Subject: Robot vacuum with a rinsed roller mop

Hello,

We want a household robot that vacuums and then washes the floor with a rinsed roller in the same pass. It is for homes with hard floors, rugs and low furniture. We plan to sell 200,000 a year.

It has to pass under furniture with 105 mm of room and turn round on the spot in a 390 mm gap (loose bristles aside). Owners carry it upstairs, so keep it under 5.5 kg. It should drive at 0.25 m/s or more, cross door sills of 18 mm, map a dark room, and stop at the top of a staircase.

Customers complain about two things in today's machines: a dry strip along the skirting, and wet rugs. Along at least one side the unwashed strip may be no wider than 10 mm. A rug with a 12 mm pile must stay dry while it is being vacuumed.

We need 35 kPa of sealed suction for rugs, and two hours of mixed cleaning on one charge at a mean draw of 35 W. It carries up to 0.3 kg of dust and water between visits to its station. Hair has to come off the brush, and the roller has to come out for washing, without tools.

The station exists and can't change. Seen from the robot, facing forwards:
- two charging pads at the back, 34 mm apart, 38 mm above the floor, 20 V and 2 A;
- a water nozzle midway between them, 54 mm above the floor;
- a dust suction port of 37 x 27 mm under the robot, 146 mm ahead of the pads and 45 mm left of the middle;
- a drain probe for a 12 mm valve, 42 mm ahead of the pads and 74 mm left.

Please send us a design that is ready for tooling.

Regards

**Design reasoning**

**What the brief fixes**

Turning on the spot in a 390 mm gap means a round body with both driven wheels on its diameter. I take 351.5 mm across the bumper. The hard cases are a wet roller that must reach the wall and also rise off a rug, 105 mm of height, and an 18 mm sill.

Axes: x to the left, y to the rear of the wheel axle, z up from the floor.

**Layout: four choices**

| Question | Chosen | Rejected | Why it loses |
|---|---|---|---|
| Washing at the wall | Roller slides out to the right | Fixed roller | Even in a 390 mm circle, a roller whose rear edge is 111 mm behind the axle ends at √(195² − 111²) = 160 mm. That leaves 35 mm dry. |
| Rugs | Whole mop lifts | Mop left at the station | Rugs and hard floor could not be done in one run. |
| Mapping | Lidar sunk in a slot of the bumper | Turret on top | The lidar's window stands 17 mm above its deck: 95 + 17 = 112 mm. |
| Standing with the mop up | Front caster and counterweights | Rear caster | It would take room from the tanks and roll over the washed floor. |

The sunken lidar sees about 210°, less two thin posts, so the robot turns to complete its map.

**A mop that slides, lifts and floats**

At home the roller's pile ends at x = −133, and the end cap with its felt at −140. The bumper's flank is at −175.75, so 36 mm of slide brings the cap to the wall. The cap and felt leave 7 mm unwashed. The slide has 55 mm, which leaves 19 mm in reserve.

The saddle runs on two 5 mm stainless rods. The whole mop is estimated at 0.8 kg, or 8 N. It hangs 29 mm behind the front rod, and the rods are 41 mm apart, so the rear one takes 5.7 N. Over 162 mm it sags at most 5.7 × 162³ / (48 × 193,000 × 30.7) = 0.09 mm.

Both moves use a self-locking worm gear motor with a rack, rated 20 N against a weight of 8 N. The lift is 15 mm. It also sets the height of the robot: the raised rack ends at z = 92.4 under a ceiling at 92.5. That gap is tight and needs checking on first mouldings. It is also less than their scatter, so the shell's ceiling must get a recess over the rack.

The hood hangs from one hanger; a spring presses it on the floor, and it can give 4 mm. A stainless angle under its roof keeps it from sagging. Two steel blades bite 1.2 and 1.8 mm into the pile, above a drip tray. The roller needs about 10 N × 0.5 × 22 mm = 0.11 N m on the floor, from estimated force and friction, plus the drag of the blades. Its motor, inside the roller, gives 0.3 N m, which leaves 0.19 N m for the blades; their drag is to be measured.

**Keeping the caster on the floor**

Two steel bars, 0.44 kg together, lie about 122 mm ahead of the axle. They move the centre of mass forward by 0.44 × 122 / 4.95 = 11 mm. I estimate that it ends 11 mm ahead of the axle when dry; without them it would lie almost on the axle. With 0.13 kg of water in the tanks, 0.15 kg in the bin and 0.1 kg in the roller, about 4 mm is left. Starts with the mop raised must therefore be gentle.

**Wheels and the sill**

- Speed: four spur stages give 57:1. At 76 rpm a 75 mm wheel runs at 0.30 m/s.
- Load: 4.95 kg is 48.6 N. The caster takes 4.4 N and each wheel 22 N, or 25 N with tanks, roller and bin full.
- Sill: the front cover ramps down from z = 20.2 and lifts the nose. On an 18 mm edge the wheel's lever is √(37.5² − 19.5²) = 32 mm, so it needs 25 × 0.032 = 0.80 N m. The motor gives 1.0 N m peak and 0.3 N m continuous.
- Gears: at that peak the last pair carries 1,000 / 16.4 = 61 N. Whether its plastic teeth bear that isn't shown; root stress and wear have to be worked out.
- Bearings: the wheel overhangs its 6800 bearing by 9 mm, with a second support 13.5 mm further in. The bearing sees 25 × 22.5 / 13.5 = 42 N from the wheel, and up to about 29 N more from the gear at the peak.

Each gear case is also the swinging arm. It drops the wheel 30 mm, and a switch then reports that the robot is lifted.

**Air and brushes**

The blower's blades are 42.6 mm across. At 120,000 rpm their tips run at 268 m/s, where ρu² is 86 kPa; 40 kPa sealed needs just under half of that. Air rises from the brush through a chimney into the bin, through the filter, and out by a lined duct to the right grille.

The main brush turns at 1,200 rpm through 8:1, with 0.07 N m. Its housing floats on a pivot. The mouth is 151.5 mm wide and the roller 260 mm, so on a first pass the roller meets some unswept floor on the left.

**Materials and processes at 200,000 a year**

| Pieces | Material | Process | What it asks of the shape |
|---|---|---|---|
| Chassis | PC-ABS V0, as it houses the battery | Moulded | Everything drawn up or down |
| Shell, bumper, covers, hood, brush housing | PC-ABS | Moulded | Draft; slides for grilles, slot and side holes |
| Tanks, bin, duct | ABS | Moulded; lids of tanks and duct and the bin's roof welded | Flat rims |
| Wheel arms and houses | PA6-GF30 | Moulded | Even walls, cored bosses |
| Gears | Acetal against PA6; brass motor pinions | Moulded; hobbed | Gates on the end faces |
| Tyres | TPU on PC-ABS hubs | Overmoulded | Parted between the two rows of blocks |
| Roller | Microfibre felt on ABS tube | Die-cut and wrapped; sawn | One seam |
| Blades, hood beam | Stainless 304 | Stamped | Flat, or one fold |
| Motor mount, heat spreader | Aluminium A380 | Die cast | Draft |
| Rack pinions, drive dog | Sintered steel, stainless for the dog | Pressed | Straight through |
| Counterweights | Steel S235 | Sawn bar, zinc-plated | Straight cuts |
| Seals and pads | Foam, felt, silicone, EPDM | Die-cut | Flat sheet |

Bought: motors, blower, pumps, lidar and other sensors, filter, valves, bearings, pins, screws, and a 14.4 V, 5.2 Ah battery.

**Leads and hoses that follow the mop**

Mop leads pass between blower and bin and loop to the saddle. The roller motor's cable plugs into a sealed socket there. Wheel leads go in through a slot in the wheel house's roof to the motor on the arm. Water runs in silicone hose, 3 x 4.5 mm, with slack over the saddle.

**Building it, and opening it again**

1. Floor sensors, caster and side brush drive go into the chassis, then the wheel and brush modules.
2. The mop saddle, blower and duct go in from above. The hood comes from below and hangs on one screw.
3. Tanks, pumps, lidar, counterweights and board follow, then shell and bumper.
4. Battery and bottom covers close it from below. Bin and top panel drop in.

The owner pinches two latches to free the brush cover, and the brush tilts out. A button frees the mop's end cap, and the roller pulls out sideways. The battery lies behind the screwed front cover.

**Check against the brief**

- Width and height: met, 351.5 mm of 390 with the mop home, and 95 mm of 105.
- Mass: met by estimate when empty, 4.95 kg of 5.5. Full, it comes to 5.33 kg, and the left brush will add to that, so it must be weighed.
- Speed: met, 0.30 m/s against 0.25.
- Unwashed strip: met on the right, 7 mm of 10. The left side is not served.
- Vacuumed, then washed in the same pass: missed on the left, as overlapping lanes sweep that strip only after it is wet. A second side brush must go in at the front left; the left counterweight and the battery's socket must give it room, so the balance has to be worked out again.
- Dry rugs: 15 mm of lift against 12 mm of pile; dripping is to be tested. With the rack's 2 mm of press to take back first, the lift takes 1.7 s at 10 mm/s, but the carpet sensor leads the roller by only 191 mm, or 0.64 s. The controller must therefore halt at a rug's edge until the mop is up.
- Sill: missed at a square edge, to be tested at a bevelled one. Torque suffices for a short peak, but a square edge asks for a grip of 32 / 19.5 = 1.6, more than a TPU tyre can be relied on to give. The caster's rounded fork slides up the edge as far as its underside at z = 7; its roller, of 12 mm radius, also has to climb the last 7 mm. The belly, at z = 11, then lands on the sill, and the wheels grip only as hard as their springs press; that force has to be worked out. Question to the buyer: are bevelled sills enough, or shall we add legs that lift the body, at a cost in mass and room?
- Dark room: met by the time-of-flight lidar, which brings its own light.
- Stairs: to be tested, forwards and in reverse. The front sensors lead the caster by only 26 mm, or 0.09 s, and the side ones lead the wheels by 78 mm, or 0.26 s. With these alone it could back over the top step and fall on someone, so two more look down beside the tanks, 127 mm behind the axle; the tanks are 11 mm shorter for them. On 4 mm of balance, with the centre of mass an estimated 50 mm up, it may brake in reverse at 9.81 × 4 / 50 = 0.78 m/s². The controller must therefore back at no more than 0.08 m/s and brake at 0.5 m/s², which takes 0.08² / (2 × 0.5) = 0.0064 m, or 6 mm. A step that lies nearly along its path leaves only 9 mm for that, so sensor and controller must react within 0.03 s.
- Suction: the blower is rated 40 kPa sealed; leaks up to the mouth are to be tested.
- Two hours: met at 35 W with a new battery, 74.9 Wh / 35 W = 2.1 h. Once it has lost 7 % of its capacity, the margin is gone; 3.0 Ah cells of the same size would give 86.4 Wh. At full suction the blower's 80 W alone empties the battery in under an hour.
- 0.3 kg on board: balance to be tested. Each tank holds about 67 ml and the bin about 0.18 litre below its filter, so only sandy dirt reaches that mass.
- Brush and roller without tools: met, by two latches and a button. How well hair strips off the brush is to be tested.
- Station: met for the places of pads, nozzle, port and drain. The bin's own opening above the port is only 31.5 x 15.5 mm, so emptying is to be tested.

**Not yet drawn: a brush on the left and a recess over the rack**

The model that follows has no such brush, nor legs for the sill, nor the recess over the rack, which holds up the shell's mould. It is not yet ready for tooling. The left brush holds up the release of the moulds for the chassis, front cover, and bumper with its strip. The buyer's answer on the sill holds up those for the chassis and the wheel arms and houses.

design.py (build123d, millimetres) builds the pieces and their assembly, and ends with product, the parts list, where each made piece names the folder of its shop programs. Its other words: bodies: what moves as one, the first standing still; joins: how the copies of a body hold; joints: a tree, each at 0 in the pose drawn; after: joints that move first; holds_by: the pair that keeps a setting, or hand, or load; stops: copies that meet at the end of a range; couples: gears, screws, belts and cables; followers: pushed along until they touch; rolls: how it runs on the floor; springs: their two ends; cables: drawn only; order: each copy with the way it comes from, and how far; show: about six seconds of the product at work; along: threaded on before the wire is fixed; bends: pressed aside as the other moves; limbs: a latch, tab or flap that bends as part of its piece; yearly: how many are made in a year; spec: the ratings, loads, sizes and flows of such a product; turn: leaves its place by turning; drives: what moves each axis; tools: tool points with their payload. Part 1 of 5:

FILE: design.py
"""Robot vacuum with a rinsed roller mop. The front faces -y, the robot's left is +x, the origin lies under the wheel axle."""

from functools import cache
from math import acos, atan2, cos, degrees, hypot, pi, radians, sin, sqrt, tan

from build123d import *


# ---------------------------------------------------------------- sizes
DRAFT, RIB_DRAFT, PIN_DRAFT = 1, 0.6, 0.5
WALL, SKIN, FRAME_WALL, RIB, PLAY, PRESS = 2, 2.5, 3.2, 2.2, 0.2, 0.06
PILOT, CLEAR, BOSS, WELL = 2.5, 3.2, 6, 6.4  # for 2.9 thread-forming screws
PILOT_S, CLEAR_S, BOSS_S = 1.9, 2.5, 4.4  # for 2.2 thread-forming screws
SIDES = (1, -1)  # left, right

# Body
HEIGHT, RIM_Z, BELLY_Z, FLOOR_Z, COVER_T = 95, 21, 11, 24, 3
BODY_R, DECK_R, DECK_Z, WING_Y = 174, 150.3, 86, 8
CEILING_Z = HEIGHT - SKIN
FRAME_Z, SKIRT_Z = 89.5, 68
PANEL_X, PANEL_Y0, PANEL_Y1, PANEL_R, PANEL_Z = 119, -48, 56, 20, 91
MAGNETS = [(s * 104, 4) for s in SIDES]
POWER_SWITCH = (-84, -34)
KEY_Y, KEY_L, KEY_W, KEY_X, KEY_TRAVEL = -105, 44, 16, 10.5, 0.5
KEY_FLANGE_Z0, KEY_FLANGE_Z1 = CEILING_Z - 1.6, CEILING_Z - 0.4  # the cap rests on its switches, clear of the shell
GRILLE_Z, GRILLE_PITCH, GRILLE_SLOT = 32.5, 5.1, (5.6, 2.6)
GRILLE_COLUMNS, GRILLE_ROWS = (22.5, 30.5, 38.5), 9
TOWERS = [(s * x, y) for x, y in ((105, -72), (155, 13.5), (104, 126)) for s in SIDES]
TOWER_D, TOWER_BORE, TOWER_HOLE, TOWER_Z = 11.4, 7.4, 3.8, 79  # the wide hole takes up the mouldings' scatter
REAR_X, REAR_Z, CONTACT_X, CONTACT_Y, CONTACT_Z, FILL_Z = 72, 62, 17, 173.3, 38, 54
CONTACT_L, CONTACT_H, CONTACT_T, CONTACT_LEG, CONTACT_BEND = 14, 8, 0.5, 8, 1.5
DOCK_EYES = [(s * CONTACT_X, FILL_Z) for s in SIDES]
FILL_HEAD_D, FILL_HEAD_T = 10, 1.2  # takes the push of the station's nozzle
FRONT_R, FRONT_WALL_R, FRONT_END_Y, GUIDE_X = 167.7, 164, -14, 159
NOSE_Y, NOSE_R, NOSE_Z = 3, 163.5, 20.2  # the front cover's rim, which rides up a sill
COVER_SCREWS = [(-65, -126), (143.5, -66), (-143.5, -66), (141, 29), (-141, 29)]
REAR_SCREWS = [(s * 18.5, 155) for s in SIDES]
CLIFF_R, CLIFFS = 154, {17: (14, 9), 59.5: (14, 9), -59.5: (14, 9), -17: (23, 10)}  # degrees from the front: size of the window
CLIFF_EAR, CLIFF_EAR_T = 1.2, 1  # the sensors' ears lie between the floor and the cover
REAR_CLIFFS = [(s * 91, 127.5) for s in SIDES]  # beside the tanks, for driving backwards
PROBE, PROBE_D = (-50, -124.5), 14
PORT = (26, 63.5, 14, 41)
DRAIN, DRAIN_D = (74, 132), 12
DRAIN_FLANGE_D, DRAIN_FLANGE_T, DRAIN_RING, DRAIN_RING_Z = 16, 1.5, (10, 1), 25.5  # the O-ring's bore and cord
SPEAKER = (157, 35.5, 50)
# Ribs of the chassis (from, to, top), on both sides and on the left alone
FLOOR_RIBS = [((151.4, -8), (151.4, 49), 52), ((151.4, -8), (160, -28), 42), ((36, -106), (36, -132), 44), ((104, 118), (104, 130.5), 60)]
LEFT_RIBS = [((71, -73), (100, -73), 44), ((71, -92), (133, -92), 40), ((105, -77), (105, -122), 34), ((71, 7.4), (94, 7.4), 58), ((83, 7.4), (83, 49), 58)]
# Steel bars ahead of the axle keep the caster on the floor when the wet mop is lifted
WEIGHT_X, WEIGHT_L, WEIGHT_Y0, WEIGHT_Y1, WEIGHT_Z0, WEIGHT_Z1 = 42.5, 40, -137.5, -107.5, 34, 54
WEIGHT_SCREWS, WEIGHT_HOLE, WEIGHT_MITRES = [(47, -112.5), (77, -112.5)], 3.3, {1: 45, -1: 0}

# Bumper and what looks through it
BUMPER_Z, BUMPER_TOP, LIP_R, BUMPER_IN_R, FLANGE_R, FLANGE_Z, BUMPER_TRAVEL = 20.8, 93, 175.75, 170.8, 153.5, 88.3, 4
TONGUE_Y, BUMPER_SWING = -166, 0.55  # it swings about a tongue at the front when a flank is hit
SLOT_X, SLOT_Z0, SLOT_Z1, POST_ANGLE = 149, 61, 76, 26
REST_X, REST_Z = 133, FLANGE_Z - 0.05  # the ends of the slot's back wall rise to the flange, behind the bumper's centre of mass
EYE_Z, EYE_TOP_X, EYE_FOOT_X = 36, 47, 40
SIDE_WINDOW, SIDE_ANGLE = (-70, -12, 41, 60), -78
NOTCH_ANGLE, NOTCH_Z, NOTCH_FOOT, NOTCH_TOP = -45.5, 47, 33, 18.5
STRIP_R, STRIP_OUT_R, STRIP_Z, STRIP_END_Y = 165.7, 173.9, 22.3, -7.5  # the strip lies within the bumper's lip, and passes over a sill
STRIP_SCREW_R, STRIP_SINK, BUMPER_BOSS_Z = 171, 4.4, 30.5
STRIP_SCREWS = (-29, -10, 10, 37, 60, 83, -60, -83)  # degrees from the front
BUMPER_SPRING, BUMPER_SPRING_L, FLAG_X, FLAG_Y = (64.5, -154.2, 27), 18, 77, -138
SPRING_POST = (3, 9, 4.2)  # width, length, height
BUMPER_SWITCHES, BUMPER_SWITCH_Z = [(s * FLAG_X, FLAG_Y + 13) for s in SIDES], 28
LIDAR_Y, LIDAR_D, LIDAR_Z, LIDAR_EAR = -133, 38, 46, 23
LIDAR_DECK_Z, DECK_TOWERS, DECK_BOSS_Z = 58.5, [(s * 36, -137) for s in SIDES], 49
EYE_EARS, EYE_EAR_Z = [(s * 28, -155) for s in SIDES], 39

# Battery and main board
BAY_X, BAY_Y0, BAY_Y1, BAY_Z, BATTERY_Z = 68.2, -104.4, -69, 67, 14.6
CELL_R, CELL_PITCH, CELL_STEP, BATTERY_L = 9.4, 15.2, 10.5, 135  # wrapped 18650 cells in two staggered columns
BATTERY_SOCKET, SOCKET_SIZE, SOCKET_Z = (84, -82.5), (10, 7.4), 32
SINK_Z, SINK_TOP = 70, 77.5
BOARD_X, BOARD_Y0, BOARD_Y1, BOARD_Z, BOARD_T = 94, -128, -55, 79, 1.6
BOARD_CORNER, BOARD_NOTCH = 20, (22, -111)
PLUG_Z = 83
PLUGS = {  # the middle of each plug's mouth, on the board's edge
    **{name: (x, BOARD_Y1) for name, x in (("left wheel", 82.5), ("dock", 64.5), ("water", 45.5), ("brush", 28), ("battery", 11), ("blower", -8), ("power switch", -23), ("speaker", -31.5), ("mop", -51), ("right wheel", -82.5))},
    "left sensors": (BOARD_X, -88),
    "right sensors": (-BOARD_X, -88),
}
BOARD_SCREWS = [(s * x, y) for x, y in ((24, -98), (62, -75)) for s in SIDES]

# Wheel modules, as the left one; pairs are (y, z)
WHEEL_D, WHEEL_W, WHEEL_X, RIM_D, TREAD_D, TREAD_BLOCKS = 75, 21.5, 115, 64, 70, 17
AXLE, PIVOT, WHEEL_MOTOR = (0, WHEEL_D / 2), (-51, 29), (-46.5, 62)
ARM_X0, ARM_X1, ARM_DROP, ARM_BEARING_X = 127, 139, 34, 121.5
ARM_SCREWS = [(-43, 41), (-8, 58), (10.5, 17.5)]
HORN, SPRING_X, SPRING_END_Y = (-47, 83.2), 129, 38
HOUSE_X0, HOUSE_X1, HOUSE_Z, HOUSE_WALL = 96.7, 149.7, 79.2, 2.5
HOUSE_SCREWS = [(120, -67), (137.5, 38.5), (94.2, 26)]
STOP_Y, STOP_Z = -5.5, 65.5  # where the arm bears on the house
HORN_PEG, SWITCH_X, DROP_SWITCH_Z, SWITCH_TRAVEL = (-54.9, 84.9), 118, 81.9, 2.5
MOTOR_SCREW_R, GEAR_PIN, PINION_L = 8.5, 2, 5
WHEEL_FACE, BRUSH_FACE = (2, 6, MOTOR_SCREW_R, 2), (2.3, 10, 8, 2.36)  # of the 24 mm motor and the RS-385: shaft, boss, screw radius, pinion's bore on the knurl
PIN_SEAT, PIVOT_SEAT, PIN_X = GEAR_PIN - 0.02, 3.96, ARM_X0 + 0.3
# Gear pairs: module, teeth of the pinion, teeth of the wheel
WHEEL_STAGES = [(0.5, 12, 30), (0.6, 13, 36), (0.8, 13, 34), (0.8, 13, 41)]
BRUSH_STAGES = [(0.6, 13, 52), (0.6, 20, 40)]
SHIFT, BACKLASH, GEAR_FACE, CLUSTER_L, HEX_AF = 0.3, 0.1, 4, 9.4, 8

# Caster and side brush
CASTER_Y, CASTER_WELL, CASTER_D, CASTER_TRAIL, CASTER_ROLLER, CASTER_ROOF = -131.5, 51, 46, 10, 24, 33.5
STEM_D, STEM_L, STEM_HEAD, STEM_GROOVE = 4, 18, (6.4, 1.2), (15.9, 0.7, 3.2)  # groove: place, width, diameter
SWEEP, SWEEP_HUB, SWEEP_TOP = (-112, -111), 25, 36
SWEEP_MOTOR, SWEEP_EARS, SWEEP_GEAR_Z = (-86, -90), [(-90, -115), (-115, -89)], 39
SWEEP_SLOPE, SWEEP_ROOT_Z = 0.3, 16.8
SWEEP_HEX, SWEEP_NECK = 5, (4, 23, 25)  # the neck that the hub snaps into: diameter, from, to
SWEEP_ARMS = [[(-4, -4), (-17, -12), (-32, -13), (-52, -7), (-70, 3)], [(-4, -4), (-16, -8), (-28, -5), (-39, 0), (-49, 8)]]  # root, bend, cuff, tuft, tip

# Main brush; pairs are (y, z)
BRUSH, BRUSH_D, BRUSH_X0, BRUSH_X1, BRUSH_CORE = (-42, 19), 38, -83, 68, 20
BRUSH_TWIST, BRISTLE_TURN = 150, 205
SPINE_D, SPINE_L = 6, 146
BRUSH_WELL, BRUSH_Y0, BRUSH_Y1, BRUSH_Z, BRUSH_SOLE = (96.5, -67, 5), -64.5, 3.5, 10, 4
BRUSH_END, BRUSH_CASE_X, BRUSH_LID_X, BRUSH_SHELF = -95, 78.5, 91.5, 20
MOUTH = (-83, 68.5, -57.5, -27)
LATCHES, LATCH_Y, FELT_PADS, FELT_STRIPS = (-48, 62), -5.5, (-72.5, -5.5, 46), (-88, 72.5)
FLOAT_PIVOT, FLOAT_LUGS, FLOAT_SAG, FLOAT_ANGLE = (9.5, 18.3), (-76, 74), 2, 5
TAB_X, TAB_Y = -82, -69
COVER_HOOKS, CATCH_Z, LATCH_TOP, BULKHEAD_Y, HEX_WAIST = (-60, 46), 12, 23, -12.6, 4
PLATE, PLATE_SCREWS = (-95, -56.5, 14.5), (-87.5, -64.5)
BRUSH_TRAIN_ANGLE, BRUSH_CASE_EARS = 80, [(-62.3, 27), (-13, 25)]
THRUST_D, THRUST_L, THRUST_R = 3.4, 5.9, 4.1  # the lid's boss behind the brush gear's hub
CHIMNEY, CHIMNEY_Z, INLET_SEAL_H = (-36, 20, -36, -14), 47, 12

# Bin and blower
BIN_X0, BIN_X1, BIN_STEP_X, BIN_Y0, BIN_WELL_Y, BIN_STEP_Y, BIN_Y1 = -44, 70, 28, -42, -13, -3, 46
BIN_Z0, BIN_STEP_Z, BIN_Z1, BIN_WALL, BIN_OUTLET = 27, 56, 86, 2.5, (24.5, 59)
FILTER, FILTER_Z0, FILTER_Z1, BAFFLE_X = (-25.5, 65.5, -8.5, 41.5), 70, 79, (-27.5, 24)
SEAL_W, SEAL_GAP, SEAL_H, PANEL_T = 3, 2, 5, 2.3
BIN_CATCHES, CATCH_W, CATCH_ROOT_Z = [(BIN_X1, 18, 1), (BIN_X0, -26, -1)], 20, 62  # x, y, outward
BIN_PORT, DOOR_HINGE, DOOR_PIN, DOOR_T = (29, 60.5, 22.5, 38), (18.5, 23.7), (2, 30), 1.5
DOOR_SPRING, DOOR_SPRING_LEGS = (0.4, 1.6, 10, 0.5), (3.5, 10)  # wire, mean radius, turns, pitch
BLOWER, BLOWER_D, BLOWER_X, VOLUTE_W, BLOWER_SCREWS = (19, 59), 56, -48, 22, [(-58, 33), (-80, 33)]
DUCT_X, DUCT_Y0, DUCT_Y1, DUCT_TOP, DUCT_FOOT, DUCT_WALL, DUCT_SCREWS = -72.2, 31.5, 52.5, 86.9, 29, 1.6, [(-144, 55.5), (-90, 62)]

# Mop; pairs are (y, z) as far as the cap's pegs, and (x, y) from the lever's pivot on
MOP, MOP_D, MOP_X0, MOP_X1, MOP_TUBE, MOP_BORE = (89, 22), 44, -133, 127, 36, 33
HOOD_X0, HOOD_X1, HOOD_Y0, HOOD_Y1, HOOD_Z0, HOOD_Z1 = -134, 128, 53, 114, 12, 49
MOP_REACH, MOP_LIFT, CAP_X, BUTTON_D = 55, 15, -139, 18
MOP_PRESS, MOP_FLOAT = 2, 4  # how far the rack goes on below the floor's level, and how far the hood gives against its spring
TUNNEL_X, TUNNEL_Y0, TUNNEL_Y1, TUNNEL_Z, ROOF_Z = 141, 51.5, 116, 64.5, 67.5
PILE_SEAM = 0.5
HOOD_SCREWS, BARREL_X, MOTOR_LEAD, LEAD_HOLE = [(58, 43.3), (103, 43.3)], 60, (61, 36), 6
CAP_PEGS, CAP_PEG, CUP_X, IDLE_X = [(66.5, 43), (105.5, 43)], (3, 6), -132, -128
STUB_D, STUB_NOSE, END_PLAY = 7.9, 2, 0.6  # the end cap's stub slips into the 688 bearing, and its shoulder stands off
DOG_HUB_D, DOG_LEAD_D = 17, 15.4  # the drive plug's hub, and the funnel that finds the dog
LEVER_PIVOT, LEVER_Z, LEVER_T, TORSION_BAR, HOOK_X, HOOK_Y = (-135.8, 56.5), 34, 1.6, 10, -121, 59.3  # the button's lever
BLADE_Y, BLADE_Z, BLADE_SCREWS, BLADE_T = 61.5, (27.5, 23.5), (-115, -10, 95), 1
TRAY_Y0, TRAY_Y1, TRAY_Z = 55.5, 67.5, 21
TRAY_NECK, TRAY_CATCH_Z, TRAY_KEY_Y = (-107, 59), (16, 19), (63, 65)  # the tray steps back for its latch, and a key in the end cap keeps it from backing off
BEAM_X0, BEAM_X1, BEAM_Y0, BEAM_Y1, BEAM_LEG, BEAM_T, BEAM_PEGS = -124, 118, 80, 111, 14, 1.5, [(x, 101) for x in (40, -110, -34, 104)]
BEAM_HOLE, BEAM_GIVE, STAKE_D, STAKE_T = 4, 0.8, 7.5, 1.5  # the first peg places the beam; the others slide in slots as the hood warms
NOZZLE_Y, NOZZLES, NOZZLE_PITCH = 76, 16, 15.5
WATER_IN, DIRT_OUT, MOP_LEAD, ROLLER_SOCKET = (10, NOZZLE_Y), (22, 63), (36, 64.5), (50, 65)
SADDLE_X0, SADDLE_X1, SADDLE_Y0, SADDLE_Y1, SADDLE_Z = -14, 88, 53.5, 110.5, 64
RODS_Y, ROD_Z, ROD_D, ROD_X0, ROD_L = (57.8, 99), 71.5, 5, -76, 172
CRADLE_Y = (53, 103.5)
POSTS, POST_Z, POST_L, SLEEVE_Z = [(0, 65), (74, 65)], 32, 45, 56
HANGER, HANGER_D, HANGER_Z, COLLAR_Z = (24, 87), 5, 72, 62  # the hood hangs from the rack above its centre of mass
RACK_MODULE, RACK_PINION, RACK_FACE = 0.8, 16, 6
LIFT_PINION, SLIDE_PINION = (38.9, 87, 72.4), (46, 114.7, 81.1)
SLIDE_RACK_Z, SLIDE_RACK_SCREWS, CLAMP_Y = 71.5, (-24, 60), (66, 91)
WORM_EARS, WORM_SHAFT = (-9, 33), 10
SLIDE_SWITCH, LIFT_SWITCH = (103, SADDLE_Y1 - 1.2, 71.5), (1, 87, 70.5)

# Water
TANK_X0, TANK_X1, TANK_Y, TANK_R, TANK_Z, TANK_WALL = 25.5, 84, 120, 166, 70, 2.6
TANK_SCREWS, TANK_SPIGOTS, FLOAT_SWITCH = [(36, 150), (58, 130)], [(38, 128), (52, 146)], (70, 134)
PUMP_X, PUMP_Y, PUMP_D, PUMP_L = 12.5, 133, 17, 44
SLEEVE_D, SLEEVE_WALL, SLEEVE_L = 20, 1.75, 16
HOSE_D, SPIGOT_D, SPIGOT_BORE, SPIGOT_L = 4.5, 4, 1.8, 5  # for silicone hose 3 x 4.5
TANK_VENT, VENT_D = (-55, 127.5), 6


# ---------------------------------------------------------------- outlines
def rect(x0, x1, y0, y1, r=0):
    with BuildSketch() as s:
        with Locations(((x0 + x1) / 2, (y0 + y1) / 2)):
            RectangleRounded(abs(x1 - x0), abs(y1 - y0), r) if r else Rectangle(abs(x1 - x0), abs(y1 - y0))
    return s.sketch


def discs(d, *centres):
    with BuildSketch() as s:
        with Locations(*(centres or [(0, 0)])):
            Circle(d / 2)
    return s.sketch


def slot(a, b, width):
    with BuildSketch() as s:
        with Locations(((a[0] + b[0]) / 2, (a[1] + b[1]) / 2)):
            SlotCenterToCenter(hypot(b[0] - a[0], b[1] - a[1]), width, rotation=bearing(a, b))
    return s.sketch


def poly(points, r=0):
    area = sum(a[0] * b[1] - a[1] * b[0] for a, b in zip(points, points[1:] + points[:1]))
    with BuildSketch() as s:
        Polygon(*(points if area > 0 else points[::-1]), align=None)
        if r:
            fillet(s.vertices(), r)
    return s.sketch


def hexagon(across_flats):
    with BuildSketch() as s:
        RegularPolygon(across_flats / 2, 6, major_radius=False)
    return s.sketch


def belt(*circles):
    """The outline that wraps (centre, radius) circles, given anticlockwise."""
    pairs = list(zip(circles, circles[1:] + circles[:1]))
    normals = [bearing(a, b) - degrees(acos((ra - rb) / hypot(b[0] - a[0], b[1] - a[1]))) for (a, ra), (b, rb) in pairs]
    with BuildSketch() as s:
        with BuildLine():
            for k, ((a, ra), (b, rb)) in enumerate(pairs):
                wrap = (normals[k] - normals[k - 1]) % 360
                ThreePointArc(*[step(a, ra, normals[k] - wrap * f) for f in (1, 0.5, 0)])
                Line(step(a, ra, normals[k]), step(b, rb, normals[k]))
        make_face()
    return s.sketch


def band(r0, r1, a0, a1):
    """Part of a ring round the body; angles count from the front toward the left."""
    with BuildSketch() as s:
        with BuildLine():
            for r in (r0, r1):
                ThreePointArc(*[polar(r, a) for a in (a0, (a0 + a1) / 2, a1)])
            for a in (a0, a1):
                Line(polar(r0, a), polar(r1, a))
        make_face()
    return s.sketch


def grown(outline, by):
    with BuildSketch() as s:
        for face in outline.faces():
            add(Face(face.outer_wire().offset_2d(by, kind=Kind.INTERSECTION)))
    return s.sketch


def many(outlines):
    with BuildSketch() as s:
        for outline in outlines:
            add(outline)
    return s.sketch


def both(outline):
    with BuildSketch() as s:
        add(outline)
        mirror(about=Plane.YZ)
    return s.sketch


def gear(module, teeth, shift=0):
    """An involute gear of 20 degrees with a tooth on +x."""
    pitch, pressure = module * teeth / 2, radians(20)
    base, root, tip = pitch * cos(pressure), pitch - (1.25 - shift) * module, pitch + (1 + shift) * module
    involute = lambda a: tan(a) - a
    thickness = module * (pi / 2 + 2 * shift * tan(pressure)) - BACKLASH
    half = lambda r: degrees(thickness / 2 / pitch + involute(pressure) - involute(acos(min(1, base / r))))
    start = max(base, root) if base - root > 0.1 else root
    edges = []
    for k in range(teeth):
        at = lambda r, way, tooth=k: step((0, 0), r, tooth * 360 / teeth + way * half(r))
        for way in SIDES:
            edges.append(Edge.make_three_point_arc(*[at(r, way) for r in (start, (start + tip) / 2, tip)]))
            if start > root:
                edges.append(Edge.make_line(at(root, way), at(start, way)))
        edges += [Edge.make_line(at(tip, -1), at(tip, 1)), Edge.make_line(at(root, 1), at(root, -1, k + 1))]
    return Face(Wire(edges))


def rack_teeth(first, last):
    """The teeth of a rack on its pitch line v = 0; a gap lies at u = 0."""
    pitch, lean = pi * RACK_MODULE, tan(radians(20))
    half = lambda v: pitch / 4 - BACKLASH / 2 - v * lean
    root, tip = -1.25 * RACK_MODULE, RACK_MODULE
    return [((k + 0.5) * pitch + way * half(v), v) for k in range(first, last) for way, v in ((-1, root), (-1, tip), (1, tip), (1, root))]


def step(p, length, angle):
    return (p[0] + length * cos(radians(angle)), p[1] + length * sin(radians(angle)))


def bearing(a, b):
    return degrees(atan2(b[1] - a[1], b[0] - a[0]))


def polar(r, angle):
    return step((0, 0), r, angle - 90)


def swung(p, centre, angle):
    return step(centre, hypot(p[0] - centre[0], p[1] - centre[1]), bearing(centre, p) + angle)


def mirrored(points):
    return [(s * x, y) for s in SIDES for x, y in points]


# ---------------------------------------------------------------- features
def block(outline, a, b, lean=DRAFT, axis="z"):
    """An outline extruded from a to b along an axis: true to size at a, and drafted by lean toward b. Along x it is drawn in (y, z), along y in (x, z)."""
    plane = {"z": Plane.XY.offset(a), "x": Plane.YZ.offset(a), "y": Plane.XZ.offset(-a)}[axis]
    way = Vector(*[(axis == k) * (1 if b > a else -1) for k in "xyz"])
    solids = []
    for face in outline.faces():
        with BuildPart() as p:
            extrude(plane * face, abs(b - a), dir=way)
            if lean:
                draft([f for f in p.faces() if abs(f.normal_at().dot(way)) < 0.5], Plane(plane.origin, z_dir=way), lean)
        solids += p.part.solids()
    return Part(solids) if len(solids) > 1 else solids[0]


def lathe(points, rounds=None):
    """A profile of (r, z) revolved about z; rounds gives the radius at a corner, by its number."""
    with BuildPart() as p:
        with BuildSketch(Plane.XZ) as s:
            add(poly(points))
            for k, r in (rounds or {}).items():
                fillet(s.vertices().sort_by_distance((*points[k], 0))[0], r)
        revolve(axis=Axis.Z)
    return p.part


def pad(outline, a, b, lean=DRAFT, axis="z"):
    add(block(outline, a, b, lean, axis))


def pocket(outline, a, b, lean=DRAFT, axis="z"):
    add(block(outline, a, b, lean, axis), mode=Mode.SUBTRACT)


def holes(d, centres, a, b, axis="z"):
    """Cored holes, drafted from their mouth at a unless they are shallow."""
    pocket(discs(d, *centres), a, b, 0 if abs(b - a) <= 3 else PIN_DRAFT, axis)


def seats(d, centres, a, b, axis="z"):
    """Straight bores that grip."""
    pocket(discs(d, *centres), a, b, 0, axis)


def guides(outline, a, b):
    """Running bores, cored from both ends, and true to size in the middle."""
    for end in (a, b):
        pocket(outline, (a + b) / 2, end, -PIN_DRAFT)


def remove(*bodies):
    for body in bodies:
        add(body, mode=Mode.SUBTRACT)


def bosses(centres, a, b, small=False, depth=None):
    """Screw bosses that rise from a to b, with pilot holes from their tips."""
    way = 1 if b > a else -1
    pad(discs(BOSS_S if small else BOSS, *centres), b, a, -RIB_DRAFT)
    holes(PILOT_S if small else PILOT, centres, b, b - way * (depth or abs(b - a)))


def ribs(lines, a, b, width=RIB):
    for start, end in lines:
        pad(slot(start, end, width), a, b, RIB_DRAFT)


def towers(centres, a, b):
    """Hollow posts, open below, that bring a screw's head up under their top."""
    pad(discs(TOWER_D, *centres), a, b, RIB_DRAFT)
    holes(TOWER_BORE, centres, RIM_Z, b - WALL)
    holes(TOWER_HOLE, centres, b - WALL, b)


def switch_seats(centres, a, b, turn=0):
    """A boss for a slotted switch, between two cheeks that keep its lug from turning."""
    for centre in centres:
        pad(Pos(*centre) * Rot(0, 0, turn) * both(rect(3.1, 4.5, -2.5, 2.5)), a, b + 1.2, RIB_DRAFT)
    bosses(centres, a, b, small=True, depth=5.5)


def spigots(centres, a, way=1):
    """Tapered, with a lead-in; the hose is stretched over them by a third."""
    tip = a + way * SPIGOT_L
    pad(discs(SPIGOT_D, *centres), a, tip - way, 1)
    pad(discs(SPIGOT_D - 2 * (SPIGOT_L - 1) * tan(radians(1)), *centres), tip - way, tip, 20)


def cone(r, z0=RIM_Z, z1=HEIGHT):
    """A drum that leans in like the body's wall, with radius r at the rim."""
    return block(discs(2 * (r - (z0 - RIM_Z) * tan(radians(DRAFT)))), z0, z1)


def left_to_right(piece):
    with BuildPart() as p:
        add(piece.mirror(Plane.YZ))
    return p.part


# ---------------------------------------------------------------- shell, top panel and rear panel
@cache
def shell_outline():
    corner = sqrt(BODY_R**2 - WING_Y**2)
    with BuildSketch() as s:
        add(discs(2 * BODY_R) & poly([(corner - 60, WING_Y - 60), (corner + 200, WING_Y + 200), (-corner - 200, WING_Y + 200), (60 - corner, WING_Y - 60)]))
        add(discs(2 * DECK_R))
        fillet([v for v in s.vertices() if abs(abs(v.X) - corner) < 0.1], 5)
        fillet([v for v in s.vertices() if -30 < v.Y < -5], 4)
    return s.sketch


def panel_outline(by=0):
    return rect(-PANEL_X - by, PANEL_X + by, PANEL_Y0 - by, PANEL_Y1 + by, PANEL_R + by)


def key_outline(by=0):
    return rect(-KEY_L / 2 - by, KEY_L / 2 + by, KEY_Y - KEY_W / 2 - by, KEY_Y + KEY_W / 2 + by, KEY_W / 2 - 1 + by)


def rear_opening(by=0):
    return poly([(-REAR_X - by, RIM_Z - 1), (REAR_X + by, RIM_Z - 1), (REAR_X - 1.5 + by, REAR_Z + by), (-REAR_X + 1.5 - by, REAR_Z + by)])


@cache
def shell_room():
    return block(grown(shell_outline(), -SKIN), RIM_Z, CEILING_Z)


@cache
def make_upper_shell():
    with BuildPart() as p:
        pad(shell_outline(), RIM_Z, HEIGHT)
        fillet(p.edges().group_by(Axis.Z)[-1], 2)
        remove(shell_room())
        pocket(rect(-160, 160, -160, 20), RIM_Z, DECK_Z, RIB_DRAFT)  # the bumper closes the front
        # Recess for the top panel, with the hatch over the bin
        pad(panel_outline(SKIN + 0.5), CEILING_Z, PANEL_Z - PANEL_T)
        pocket(panel_outline(0.5), HEIGHT, PANEL_Z)
        pocket(bin_outline(1.5), PANEL_Z, PANEL_Z - 3, 3)
        for x, y, s in BIN_CATCHES:  # notches for the bin's catches and a finger
            pocket(rect(x, x + s * 4, y - CATCH_W / 2 - 0.5, y + CATCH_W / 2 + 0.5) + rect(x, x + s * 15, y - 6, y + 6, 3), PANEL_Z, PANEL_Z - 3, 0)
        pad(discs(9.5, *MAGNETS), PANEL_Z - PANEL_T, PANEL_Z - 3.6)
        holes(6, MAGNETS, PANEL_Z, PANEL_Z - 2)
        pocket(Pos(*POWER_SWITCH) * grown(rect(-6, 6, -3, 3), -PRESS / 2), PANEL_Z, PANEL_Z - 3, 0)
        pocket(key_outline(PLAY), HEIGHT, CEILING_Z, 0)
        bosses(TOWERS, CEILING_Z, TOWER_Z, depth=13)
        # Speaker grille on the left, exhaust grille on the right
        length, width = GRILLE_SLOT
        vents = [slot((y - (length - width) / 2, z), (y + (length - width) / 2, z), width) for y in GRILLE_COLUMNS for z in [GRILLE_Z + k * GRILLE_PITCH for k in range(GRILLE_ROWS)]]
        for s in SIDES:
            pocket(many(vents), s * 176, s * 164, 0, "x")
        # Openings for the mop carriage and the rear panel
        pocket(poly([(TUNNEL_Y0 - 1, RIM_Z - 1), (TUNNEL_Y1 + 1, RIM_Z - 1), (TUNNEL_Y1, TUNNEL_Z), (TUNNEL_Y0, TUNNEL_Z)]), -176, -120, 0, "x")
        pocket(rear_opening(), 140, 176, 0, "y")
    return p.part


@cache
def make_inner_frame():
    """Backs the shell's thin top and leads a load on it into the six posts."""
    inside = lambda by, top: block(grown(shell_outline(), -SKIN - by), RIM_Z, top)
    lines = [((x, y), (x, sqrt(168.4**2 - x * x))) for x, y in ((108, 62), (125, 62), (142, 62), (-128, 73), (-146, 73))] + [((108, y), (sqrt(168.4**2 - y * y), y)) for y in (76, 102)]
    with BuildPart() as p:
        add(inside(0.3, CEILING_Z))
        remove(inside(3, FRAME_Z))
        pocket(rect(-180, 180, -180, 180), RIM_Z, SKIRT_Z, 0)
        pocket(rect(-190, 190, -190, TUNNEL_Y0 + 2), SKIRT_Z, FRAME_Z)
        pocket(discs(TOWER_D + 9, *TOWERS[4:]), SKIRT_Z, TOWER_Z + 0.5)
        ribs(lines + [((s * x, y), (s * (x + 20), y)) for s in SIDES for x, y in ((30, -133), (98, -82))], FRAME_Z, FRAME_Z - 7, 1.8)
        pad(discs(BOSS + 4.6, *TOWERS), FRAME_Z, TOWER_Z, RIB_DRAFT)
        holes(BOSS + 0.6, TOWERS, CEILING_Z, TOWER_Z)
        pocket(panel_outline(SKIN + 1) + key_outline(1.9), CEILING_Z, FRAME_Z, 0)
        # Windows in which the mop's posts and rack rise, and the hoses bend
        pocket(rect(POSTS[0][0] - MOP_REACH - 8, POSTS[1][0] + 6, PANEL_Y1 - 4, 108, 4) + (rect(-66, 66, 114, 170, 4) & discs(2 * 160)), CEILING_Z, FRAME_Z, 0)
    return p.part


@cache
def make_top_panel():
    with BuildPart() as p:
        pad(panel_outline(), PANEL_Z, HEIGHT, 2)
        chamfer(p.edges().group_by(Axis.Z)[-1], 1.5)
        pocket(panel_outline(-3), PANEL_Z, HEIGHT - 2.8, 2)
        pad(discs(9, *MAGNETS), HEIGHT - 2.8, PANEL_Z)
        holes(6, MAGNETS, PANEL_Z, PANEL_Z + 2)
    return p.part


@cache
def make_key_cap():
    stems = [(s * KEY_X, KEY_Y) for s in SIDES]
    with BuildPart() as p:
        pad(key_outline(1.5), KEY_FLANGE_Z0, KEY_FLANGE_Z1, 0)  # flange
        pad(key_outline(), KEY_FLANGE_Z1, HEIGHT, 0)
        pocket(key_outline(-1.5), KEY_FLANGE_Z0, HEIGHT - 1.6, 0)
        pocket(rect(-0.25, 0.25, KEY_Y - KEY_W / 2 - 0.1, KEY_Y + KEY_W / 2 + 0.1), HEIGHT, HEIGHT - 0.3, 0)  # between the two keys
        pad(discs(3, *stems), HEIGHT - 1.6, BOARD_Z + BOARD_T + 5)  # stems
    return p.part


@cache
def make_rear_panel():
    """Carries the charging contacts and the fill valve."""
    inside = BODY_R - SKIN
    with BuildPart() as p:
        add(block(rear_opening(-0.3) & rect(-90, 90, RIM_Z, 90), 140, 176, 0, "y") & (cone(BODY_R) - cone(inside - 0.2)))
        add(block(rect(-REAR_X - 3, REAR_X + 3, FLOOR_Z, REAR_Z + 2), 140, 176, 0, "y") & (cone(inside - 0.05) - cone(inside - 1.3)))
        add(block(rect(-27, 27, CONTACT_Z - 7, FILL_Z + 6, 4), CONTACT_Y, 168, -2, "y") - cone(inside - 1))
        legs = [rect(x - 1, x + 1, CONTACT_Z - CONTACT_H / 2, CONTACT_Z + CONTACT_H / 2) for c in (CONTACT_X, -CONTACT_X) for x in (c - CONTACT_L / 2 + 1, c + CONTACT_L / 2 - 1)]
        for end, lean in ((160, PIN_DRAFT), (176, -DRAFT)):
            pocket(many(legs) + discs(8, (0, FILL_Z)) + discs(6, *DOCK_EYES), CONTACT_Y, end, lean, "y")
        pocket(discs(FILL_HEAD_D + 2 * PLAY, (0, FILL_Z)), CONTACT_Y - FILL_HEAD_T, 176, -DRAFT, "y")
    return p.part


@cache
def make_charging_contact():
    """A U of spring bronze; its face lies on z = 0 and its legs point to +z."""
    x, t = CONTACT_L / 2, CONTACT_T
    with BuildPart() as p:
        with BuildSketch(Plane.XZ):
            add(rect(-x, x, 0, 30, CONTACT_BEND + t) - rect(-x + t, x - t, t, 30 - t, CONTACT_BEND))
            add(rect(-x - 1, x + 1, CONTACT_LEG, 40), mode=Mode.SUBTRACT)
        extrude(amount=CONTACT_H / 2, both=True)
    return p.part


# ---------------------------------------------------------------- bumper
def eye_outline(by=0):
    return grown(poly([(-EYE_FOOT_X, EYE_Z), (EYE_FOOT_X, EYE_Z), (EYE_TOP_X + 1.5, SLOT_Z0 + 6), (-EYE_TOP_X - 1.5, SLOT_Z0 + 6)], 4), by or 0.001)


def brush_notch(by=0):
    foot = NOTCH_FOOT + (NOTCH_FOOT - NOTCH_TOP) * 10 / (NOTCH_Z - BUMPER_Z)
    outline = poly([(-foot, BUMPER_Z - 10), (foot, BUMPER_Z - 10), (NOTCH_TOP, NOTCH_Z), (-NOTCH_TOP, NOTCH_Z)], 3.5)
    return Rot(0, 0, NOTCH_ANGLE) * block(grown(outline, by) if by else outline, -180, -160, 0, "y")


@cache
def bumper_room():
    return cone(BUMPER_IN_R, BUMPER_Z, FLANGE_Z) + cone(FRONT_R + BUMPER_TRAVEL + 0.05, BUMPER_Z, FLOOR_Z + 1) + cone(STRIP_OUT_R + PLAY, BUMPER_Z, STRIP_Z)


@cache
def make_bumper():
    top_r = BODY_R - (BUMPER_TOP - RIM_Z) * tan(radians(DRAFT))
    lip = cone(LIP_R - 0.35, 22, NOTCH_Z + 5)
    screws = [polar(STRIP_SCREW_R, a) for a in STRIP_SCREWS]
    with BuildPart() as p:
        add(lathe([(FLANGE_R, BUMPER_Z), (LIP_R, BUMPER_Z), (LIP_R - 0.05, 23.3), (BODY_R - 0.05, 24.3), (top_r, BUMPER_TOP), (top_r - 1.6, BUMPER_TOP), (top_r - 2.8, FLANGE_Z + 2.2), (FLANGE_R, FLANGE_Z + 2.2)], {4: 0.7}))
        add(lip & brush_notch(3))
        remove(bumper_room(), brush_notch())
        pocket(poly([(-180, 0), (-170, 0), (-145, -25), (145, -25), (170, 0), (180, 0), (180, 180), (-180, 180)]), FLANGE_Z - 0.5, HEIGHT, 0)
        pocket(rect(-180, 180, 0, 180), BUMPER_Z - 1, HEIGHT, -0.5)
        # Lidar slot, with the obstacle window below it and the wall sensor's window on the right
        flare = lathe([(168, SLOT_Z0 + 0.3), (178, SLOT_Z0 - 0.3), (178, SLOT_Z1 + 0.3), (168, SLOT_Z1 - 0.3)])
        remove(flare & block(rect(-SLOT_X, SLOT_X, SLOT_Z0 - 0.3, SLOT_Z1 + 0.3, 3), -180, -70, 0, "y"))
        pocket(eye_outline(), -178, -160, DRAFT, "y")
        pocket(rect(*SIDE_WINDOW, 2.5), -178, -150, DRAFT, "x")
        bosses(screws, BUMPER_BOSS_Z, STRIP_Z, small=True, depth=6.5)
    return p.part


def strip(a0, a1, angles, sides, end):
    """The bumper's lower strip: it runs under the chassis' rim, seats the springs and carries the flags that break the beams."""
    (x, y, z), screws, sole = BUMPER_SPRING, [polar(STRIP_SCREW_R, a) for a in angles], STRIP_Z - WALL
    with BuildPart() as p:
        pad(band(STRIP_R, STRIP_OUT_R, a0, a1) & rect(-180, 180, -180, STRIP_END_Y), STRIP_Z, sole, 0)
        for s in sides:
            pad(rect(s * (x - 3.5), s * (x + 3.5), y - WALL, y), STRIP_Z, z + 4.5, RIB_DRAFT)
            pad(rect(s * (FLAG_X - 0.9), s * (FLAG_X + 0.9), -151.7, FLAG_Y), STRIP_Z, 33, RIB_DRAFT)
        stop = rect(end * (GUIDE_X + 2.2), end * 168.5, FRONT_END_Y, FRONT_END_Y + 3)  # forward stop
        for lug, top in [(stop, FLOOR_Z + 0.6)] + [(slot((0, TONGUE_Y - 3.5), (0, TONGUE_Y + 0.7), 3), FLOOR_Z - PLAY)] * bool(sides):
            pad(lug, STRIP_Z, top, 0)
        holes(CLEAR_S, screws, STRIP_Z, sole)
        pocket(discs(STRIP_SINK, *screws), sole, sole + (STRIP_SINK - CLEAR_S) / 2, 45)
    return p.part


@cache
def make_bumper_strip():
    return strip(-34, 89.5, STRIP_SCREWS[:6], SIDES, 1)


@cache
def make_short_strip():
    return strip(-89.5, -57, STRIP_SCREWS[6:], [], -1)


@cache
def make_obstacle_window():
    below = rect(-60, 60, 0, SLOT_Z0 + 0.5)
    with BuildPart() as p:
        add(block(eye_outline(-0.3) & below, -160, -178, DRAFT, "y") & (cone(BODY_R - 0.6) - cone(BUMPER_IN_R - 1.4)))
        add(block(eye_outline(2.5) & rect(-60, 60, 0, SLOT_Z0 - 0.5), -160, -178, DRAFT, "y") & (cone(BUMPER_IN_R - 0.05) - cone(BUMPER_IN_R - 1.4)))
        remove(block(rect(-33, 33, EYE_Z + 4.5, SLOT_Z0 - 2, 3), -178, -160, 0, "y") - cone(BODY_R - 2))
    return p.part


@cache
def make_wall_window():
    y0, y1, z0, z1 = SIDE_WINDOW
    with BuildPart() as p:
        add(block(rect(y0 - 3, FRONT_END_Y - 1, z0 - 2, z1 + 2, 2), -178, -140, 0, "x") & (block(discs(2 * FRONT_WALL_R + 4.4), FLOOR_Z, 70, RIB_DRAFT) - block(discs(2 * FRONT_WALL_R + 0.1), FLOOR_Z, 70, RIB_DRAFT)))
        remove(block(rect(y0 + 5, y1 - 8, z0 + 3, z1 - 3, 2), -178, -140, 0, "x") - block(discs(2 * FRONT_WALL_R + 3.2), FLOOR_Z, 70, RIB_DRAFT))
    return p.part


@cache
def make_lidar_deck():
    """The black floor and back wall of the lidar's slot; two posts and the wall's two ends carry the bumper's flange."""
    back = [(-160, -80), (-75, BAY_Y0 - 2.4), (75, BAY_Y0 - 2.4), (160, -80)]
    plan = discs(2 * FRONT_WALL_R) & poly(back + [(160, -180), (-160, -180)])
    with BuildPart() as p:
        pad(plan, LIDAR_DECK_Z, SLOT_Z0, 0)
        pad(plan - poly([(x, y - 2.2) for x, y in back] + [(160, -180), (-160, -180)]), SLOT_Z0, REST_Z, RIB_DRAFT)
        pocket(rect(-REST_X, REST_X, -180, 0), REST_Z, BOARD_Z - 1.5)
        pad(many(band(FRONT_WALL_R - 5, FRONT_WALL_R - 0.2, s * POST_ANGLE - 0.45, s * POST_ANGLE + 0.45) for s in SIDES), SLOT_Z0, REST_Z, RIB_DRAFT)
        holes(LIDAR_D + 1, [(0, LIDAR_Y)], SLOT_Z0, LIDAR_DECK_Z)
        bosses(DECK_TOWERS, LIDAR_DECK_Z, DECK_BOSS_Z, depth=10)
    return p.part


# ---------------------------------------------------------------- bottom covers
def cliff_places():
    """The place of each floor sensor and the size of its window; the rear ones come last."""
    return [(Rot(0, 0, a) * Pos(0, -CLIFF_R), size) for a, size in CLIFFS.items()] + [(Pos(*p) * Rot(0, 0, 90), CLIFFS[17]) for p in REAR_CLIFFS]


def cliff_outlines(by=0):
    return many(at * rect(-w / 2 - by, w / 2 + by, -h / 2 - by, h / 2 + by, 1 + max(by, 0)) for at, (w, h) in cliff_places())


def cliff_ears(w, h, by=0):
    return rect(-w / 2 - CLIFF_EAR - by, w / 2 + CLIFF_EAR + by, 1.5 - h / 2 - by, h / 2 - 1.5 + by)


def battery_outline(by=0):
    """In (y, z); the protection board lies on the rear column."""
    y, z, r = (BAY_Y0 + BAY_Y1) / 2, BATTERY_Z + CELL_R, CELL_R + by
    front, rear, top = y - CELL_PITCH / 2, y + CELL_PITCH / 2, z + 3 * CELL_STEP
    return belt(((front, z + CELL_STEP), r), ((rear, z), r), ((rear, top), r), ((front, top), r))


def dish(rim, flat, z0, by, edge=18.8):
    """A belly that is flat out to one radius and rises to the rim; by gives the room inside it."""
    return lathe([(0, z0 + by), (flat - by / 4, z0 + by), (rim - 4 - by / 4, 18.8 + by * 0.95), (rim - by, edge + by * 0.95), (rim - by, RIM_Z + by), (0, RIM_Z + by)])


def belly(by):
    """The front cover's outer form, or with by the room inside it."""
    ramp = lathe([(0, 0), (58 + by / 4, 0), (58 + by / 4, BELLY_Z - 0.01 + by), (40 + by / 4, 18.4 + by), (34.5 - by / 2, 18.4 + by), (32.5 - by / 2, 16.5 + by), (0, 16.5 + by)])
    with BuildPart() as p:
        add(Pos(0, NOSE_Y) * dish(NOSE_R, 143, BELLY_Z, by, NOSE_Z))
        add(dish(BODY_R - SKIN - 0.3, 158, BELLY_Z, by) & block(poly([(0, WING_Y - 170 + by * 1.4), (200, WING_Y + 30 + by * 1.4), (-200, WING_Y + 30 + by * 1.4)]) + rect(-200, 200, 30, 60), RIM_Z + by, 0) & block(rect(-200, 200, 2 + by, 70), RIM_Z + by, 0))
        add(block(rect(-200, 200, -200, TUNNEL_Y0 - 1 - by), RIM_Z + by, 0), mode=Mode.INTERSECT)
        remove(Pos(*SWEEP) * ramp)
    return p.part


def cover_openings():
    x, y0, y1 = BRUSH_WELL
    wheel = poly([(100.3, -45), (108, -50), (115, -56), (115, -61), (145, -61), (149.5, -53), (149.5, 3), (143.5, 5), (143.5, 23), (131, 23), (131, 43), (100.3, 43)], 1.2)
    return [both(wheel), rect(-x, x, y0, y1, 1) + rect(PLATE[0], PLATE[1], 0, PLATE[2], 1), rect(*PORT, 2.5), cliff_outlines(-0.5), discs(CASTER_WELL, (0, CASTER_Y)), discs(PROBE_D, PROBE), discs(SWEEP_HUB + 3, SWEEP), discs(TOWER_BORE, *TOWERS[:4], DECK_TOWERS[0])]

@cache
def make_front_cover():
    y1, openings = BRUSH_WELL[2], cover_openings()
    finger = lambda by: block(poly([(y1 - 1, BELLY_Z - 1), (20 + by, BELLY_Z - 1), (20 + by, BELLY_Z + by), (y1 - 1, BELLY_Z + 4 + by)]), -30 - by, by, 0, "x")
    with BuildPart() as room:
        add(belly(COVER_T))
        for outline in openings:
            pocket(grown(outline, WALL), BELLY_Z, RIM_Z + 3)
        pocket(discs(WELL + 2 * WALL - 0.6, *COVER_SCREWS) + both(rect(97, 100, -46, y1 + 1.5)), BELLY_Z, RIM_Z + 3)
        remove(finger(WALL))
    with BuildPart() as p:
        add(belly(0))
        remove(room.part, finger(0))
        for outline in openings:
            pocket(outline, BELLY_Z, RIM_Z)
        holes(WELL, COVER_SCREWS, BELLY_Z, RIM_Z - WALL)
        holes(CLEAR, COVER_SCREWS, RIM_Z - WALL, RIM_Z)
        pocket(rect(-56, 56, -102, -70, 3), BELLY_Z, BELLY_Z + 0.3, 0)  # label recess
        pocket(both(rect(146, 175, 33.7, 34.3) + rect(146, 146.6, 34, 40.3) + rect(130, 146.6, 39.7, 40.3)), BELLY_Z, BELLY_Z + 0.4, 0)  # seam
        # The battery's cradle
        pad(many(rect(x - 0.9, x + 0.9, BAY_Y0 + 3, BAY_Y1 + 1.2) for x in (-45, 0, 45)), BELLY_Z + COVER_T, RIM_Z, RIB_DRAFT)
        pocket(battery_outline(), -BAY_X, BAY_X, 0, "x")
        ribs([((-97, 22), (-31, 22)), ((1, 30), (24, 30)), *[((x, 7), (x, 48)) for x in (-45, 12, 86)], ((-15, 21), (-15, 48)), ((76, -94), (76, -124.6)), ((96, -69), (96, -110))], BELLY_Z + COVER_T - 0.1, RIM_Z, 1.8)
        pocket(discs(WELL, mirrored(HOUSE_SCREWS)[3]), RIM_Z, RIM_Z - 2.6)  # room for a screw
        # Cradle for the brush housing's left trunnion
        pocket(rect(FLOAT_LUGS[1] - 2.3, FLOAT_LUGS[1] + 2.3, y1 - 1, y1 + 3), RIM_Z, BELLY_Z + COVER_T, RIB_DRAFT)
        trunnion_cradle(FLOAT_LUGS[1], BELLY_Z + COVER_T, y1 + 1, 14)
    return p.part


def trunnion_cradle(x, z, y0, y1):
    y, axis_z = FLOAT_PIVOT
    pad(many(rect(x + s * 2.3, x + s * 4.3, y0, y1) for s in SIDES), z, RIM_Z, RIB_DRAFT)
    pocket(discs(5 + PLAY, FLOAT_PIVOT) + poly([(y - 2.6, axis_z), (y + 2.6, axis_z), (y + 2.65, RIM_Z), (y - 2.65, RIM_Z)]), x - 5.5, x + 5.5, 0, "x")


@cache
def make_pivot_plate():
    x0, x1, y1 = PLATE
    screws = [(x, 10) for x in PLATE_SCREWS]
    with BuildPart() as p:
        pad(rect(x0 + 0.4, x1 - 0.4, BRUSH_WELL[2] + 0.3, y1 - 0.4, 2), BELLY_Z, BELLY_Z + WALL, 0)
        pad(discs(7.6, *screws), BELLY_Z + WALL, RIM_Z)
        holes(4.6, screws, BELLY_Z, RIM_Z - WALL)
        holes(CLEAR_S, screws, RIM_Z - WALL, RIM_Z)
        trunnion_cradle(FLOAT_LUGS[0], BELLY_Z + WALL, BRUSH_WELL[2] + 0.4, y1 - 0.6)
    return p.part


@cache
def make_rear_cover():
    x, y = DRAIN
    edge, sole = TUNNEL_Y1 + 1, BELLY_Z + 1
    bevel = lambda by: block(poly([(edge - 6, sole + 9 + by * 1.4), (edge - 6, 0), (edge + 3 + sole + by * 1.4, 0)]), -200, 200, 0, "x")
    form = lambda by: (dish(BODY_R - SKIN - 0.3, 148, sole, by) & block(rect(-200, 200, edge + by, 200), RIM_Z + by, 0)) - bevel(by)
    oval = slot((x, y), (x, y + 12), 21)
    with BuildPart() as room:
        add(form(COVER_T))
        pocket(discs(TOWER_BORE + 2 * WALL, *TOWERS[4:]) + discs(WELL + 2 * WALL - 0.6, *REAR_SCREWS) + grown(oval, WALL), BELLY_Z, RIM_Z + 3)
        pocket(grown(cliff_outlines(-0.5), WALL), BELLY_Z, RIM_Z + 3)
    with BuildPart() as p:
        add(form(0))
        remove(room.part)
        holes(TOWER_BORE, TOWERS[4:], BELLY_Z, RIM_Z)
        pocket(cliff_outlines(-0.5), BELLY_Z, RIM_Z)
        holes(WELL, REAR_SCREWS, BELLY_Z, RIM_Z - WALL)
        holes(CLEAR, REAR_SCREWS, RIM_Z - WALL, RIM_Z)
        # The station's drain probe seats in this oval
        pocket(oval, BELLY_Z, RIM_Z - WALL)
        pad(grown(oval, -2.5) - grown(oval, -4), RIM_Z - WALL, 16.2, 0)
        pad(discs(10, (x, y + 12.5)), RIM_Z - WALL, 17.4, 0)
        holes(DRAIN_D + 0.4, [DRAIN], RIM_Z - WALL, RIM_Z)
    return p.part


# ---------------------------------------------------------------- chassis
@cache
def tunnel_body():
    return block(rect(-180, TUNNEL_X + FRAME_WALL, TUNNEL_Y0 - FRAME_WALL, TUNNEL_Y1 + FRAME_WALL) & discs(2 * BODY_R - 2 * SKIN - 2), RIM_Z, ROOF_Z, RIB_DRAFT)


TAB_Z = swung((TAB_Y, RIM_Z), FLOAT_PIVOT, -FLOAT_SAG)[1]
NICHE_Z = swung((TAB_Y, TAB_Z + WALL), FLOAT_PIVOT, -FLOAT_ANGLE)[1]


def strip_rebate():
    """In the chassis' rim; the bumper's strip slides in it."""
    return block(rect(-180, 180, -180, FRONT_END_Y) - discs(2 * NOSE_R, (0, NOSE_Y)), RIM_Z, STRIP_Z + PLAY, 0)


def tab_niche():
    return block(rect(TAB_X - 4, TAB_X + 4, TAB_Y - 1, BRUSH_WELL[1] + 1), FLOOR_Z, NICHE_Z, RIB_DRAFT)
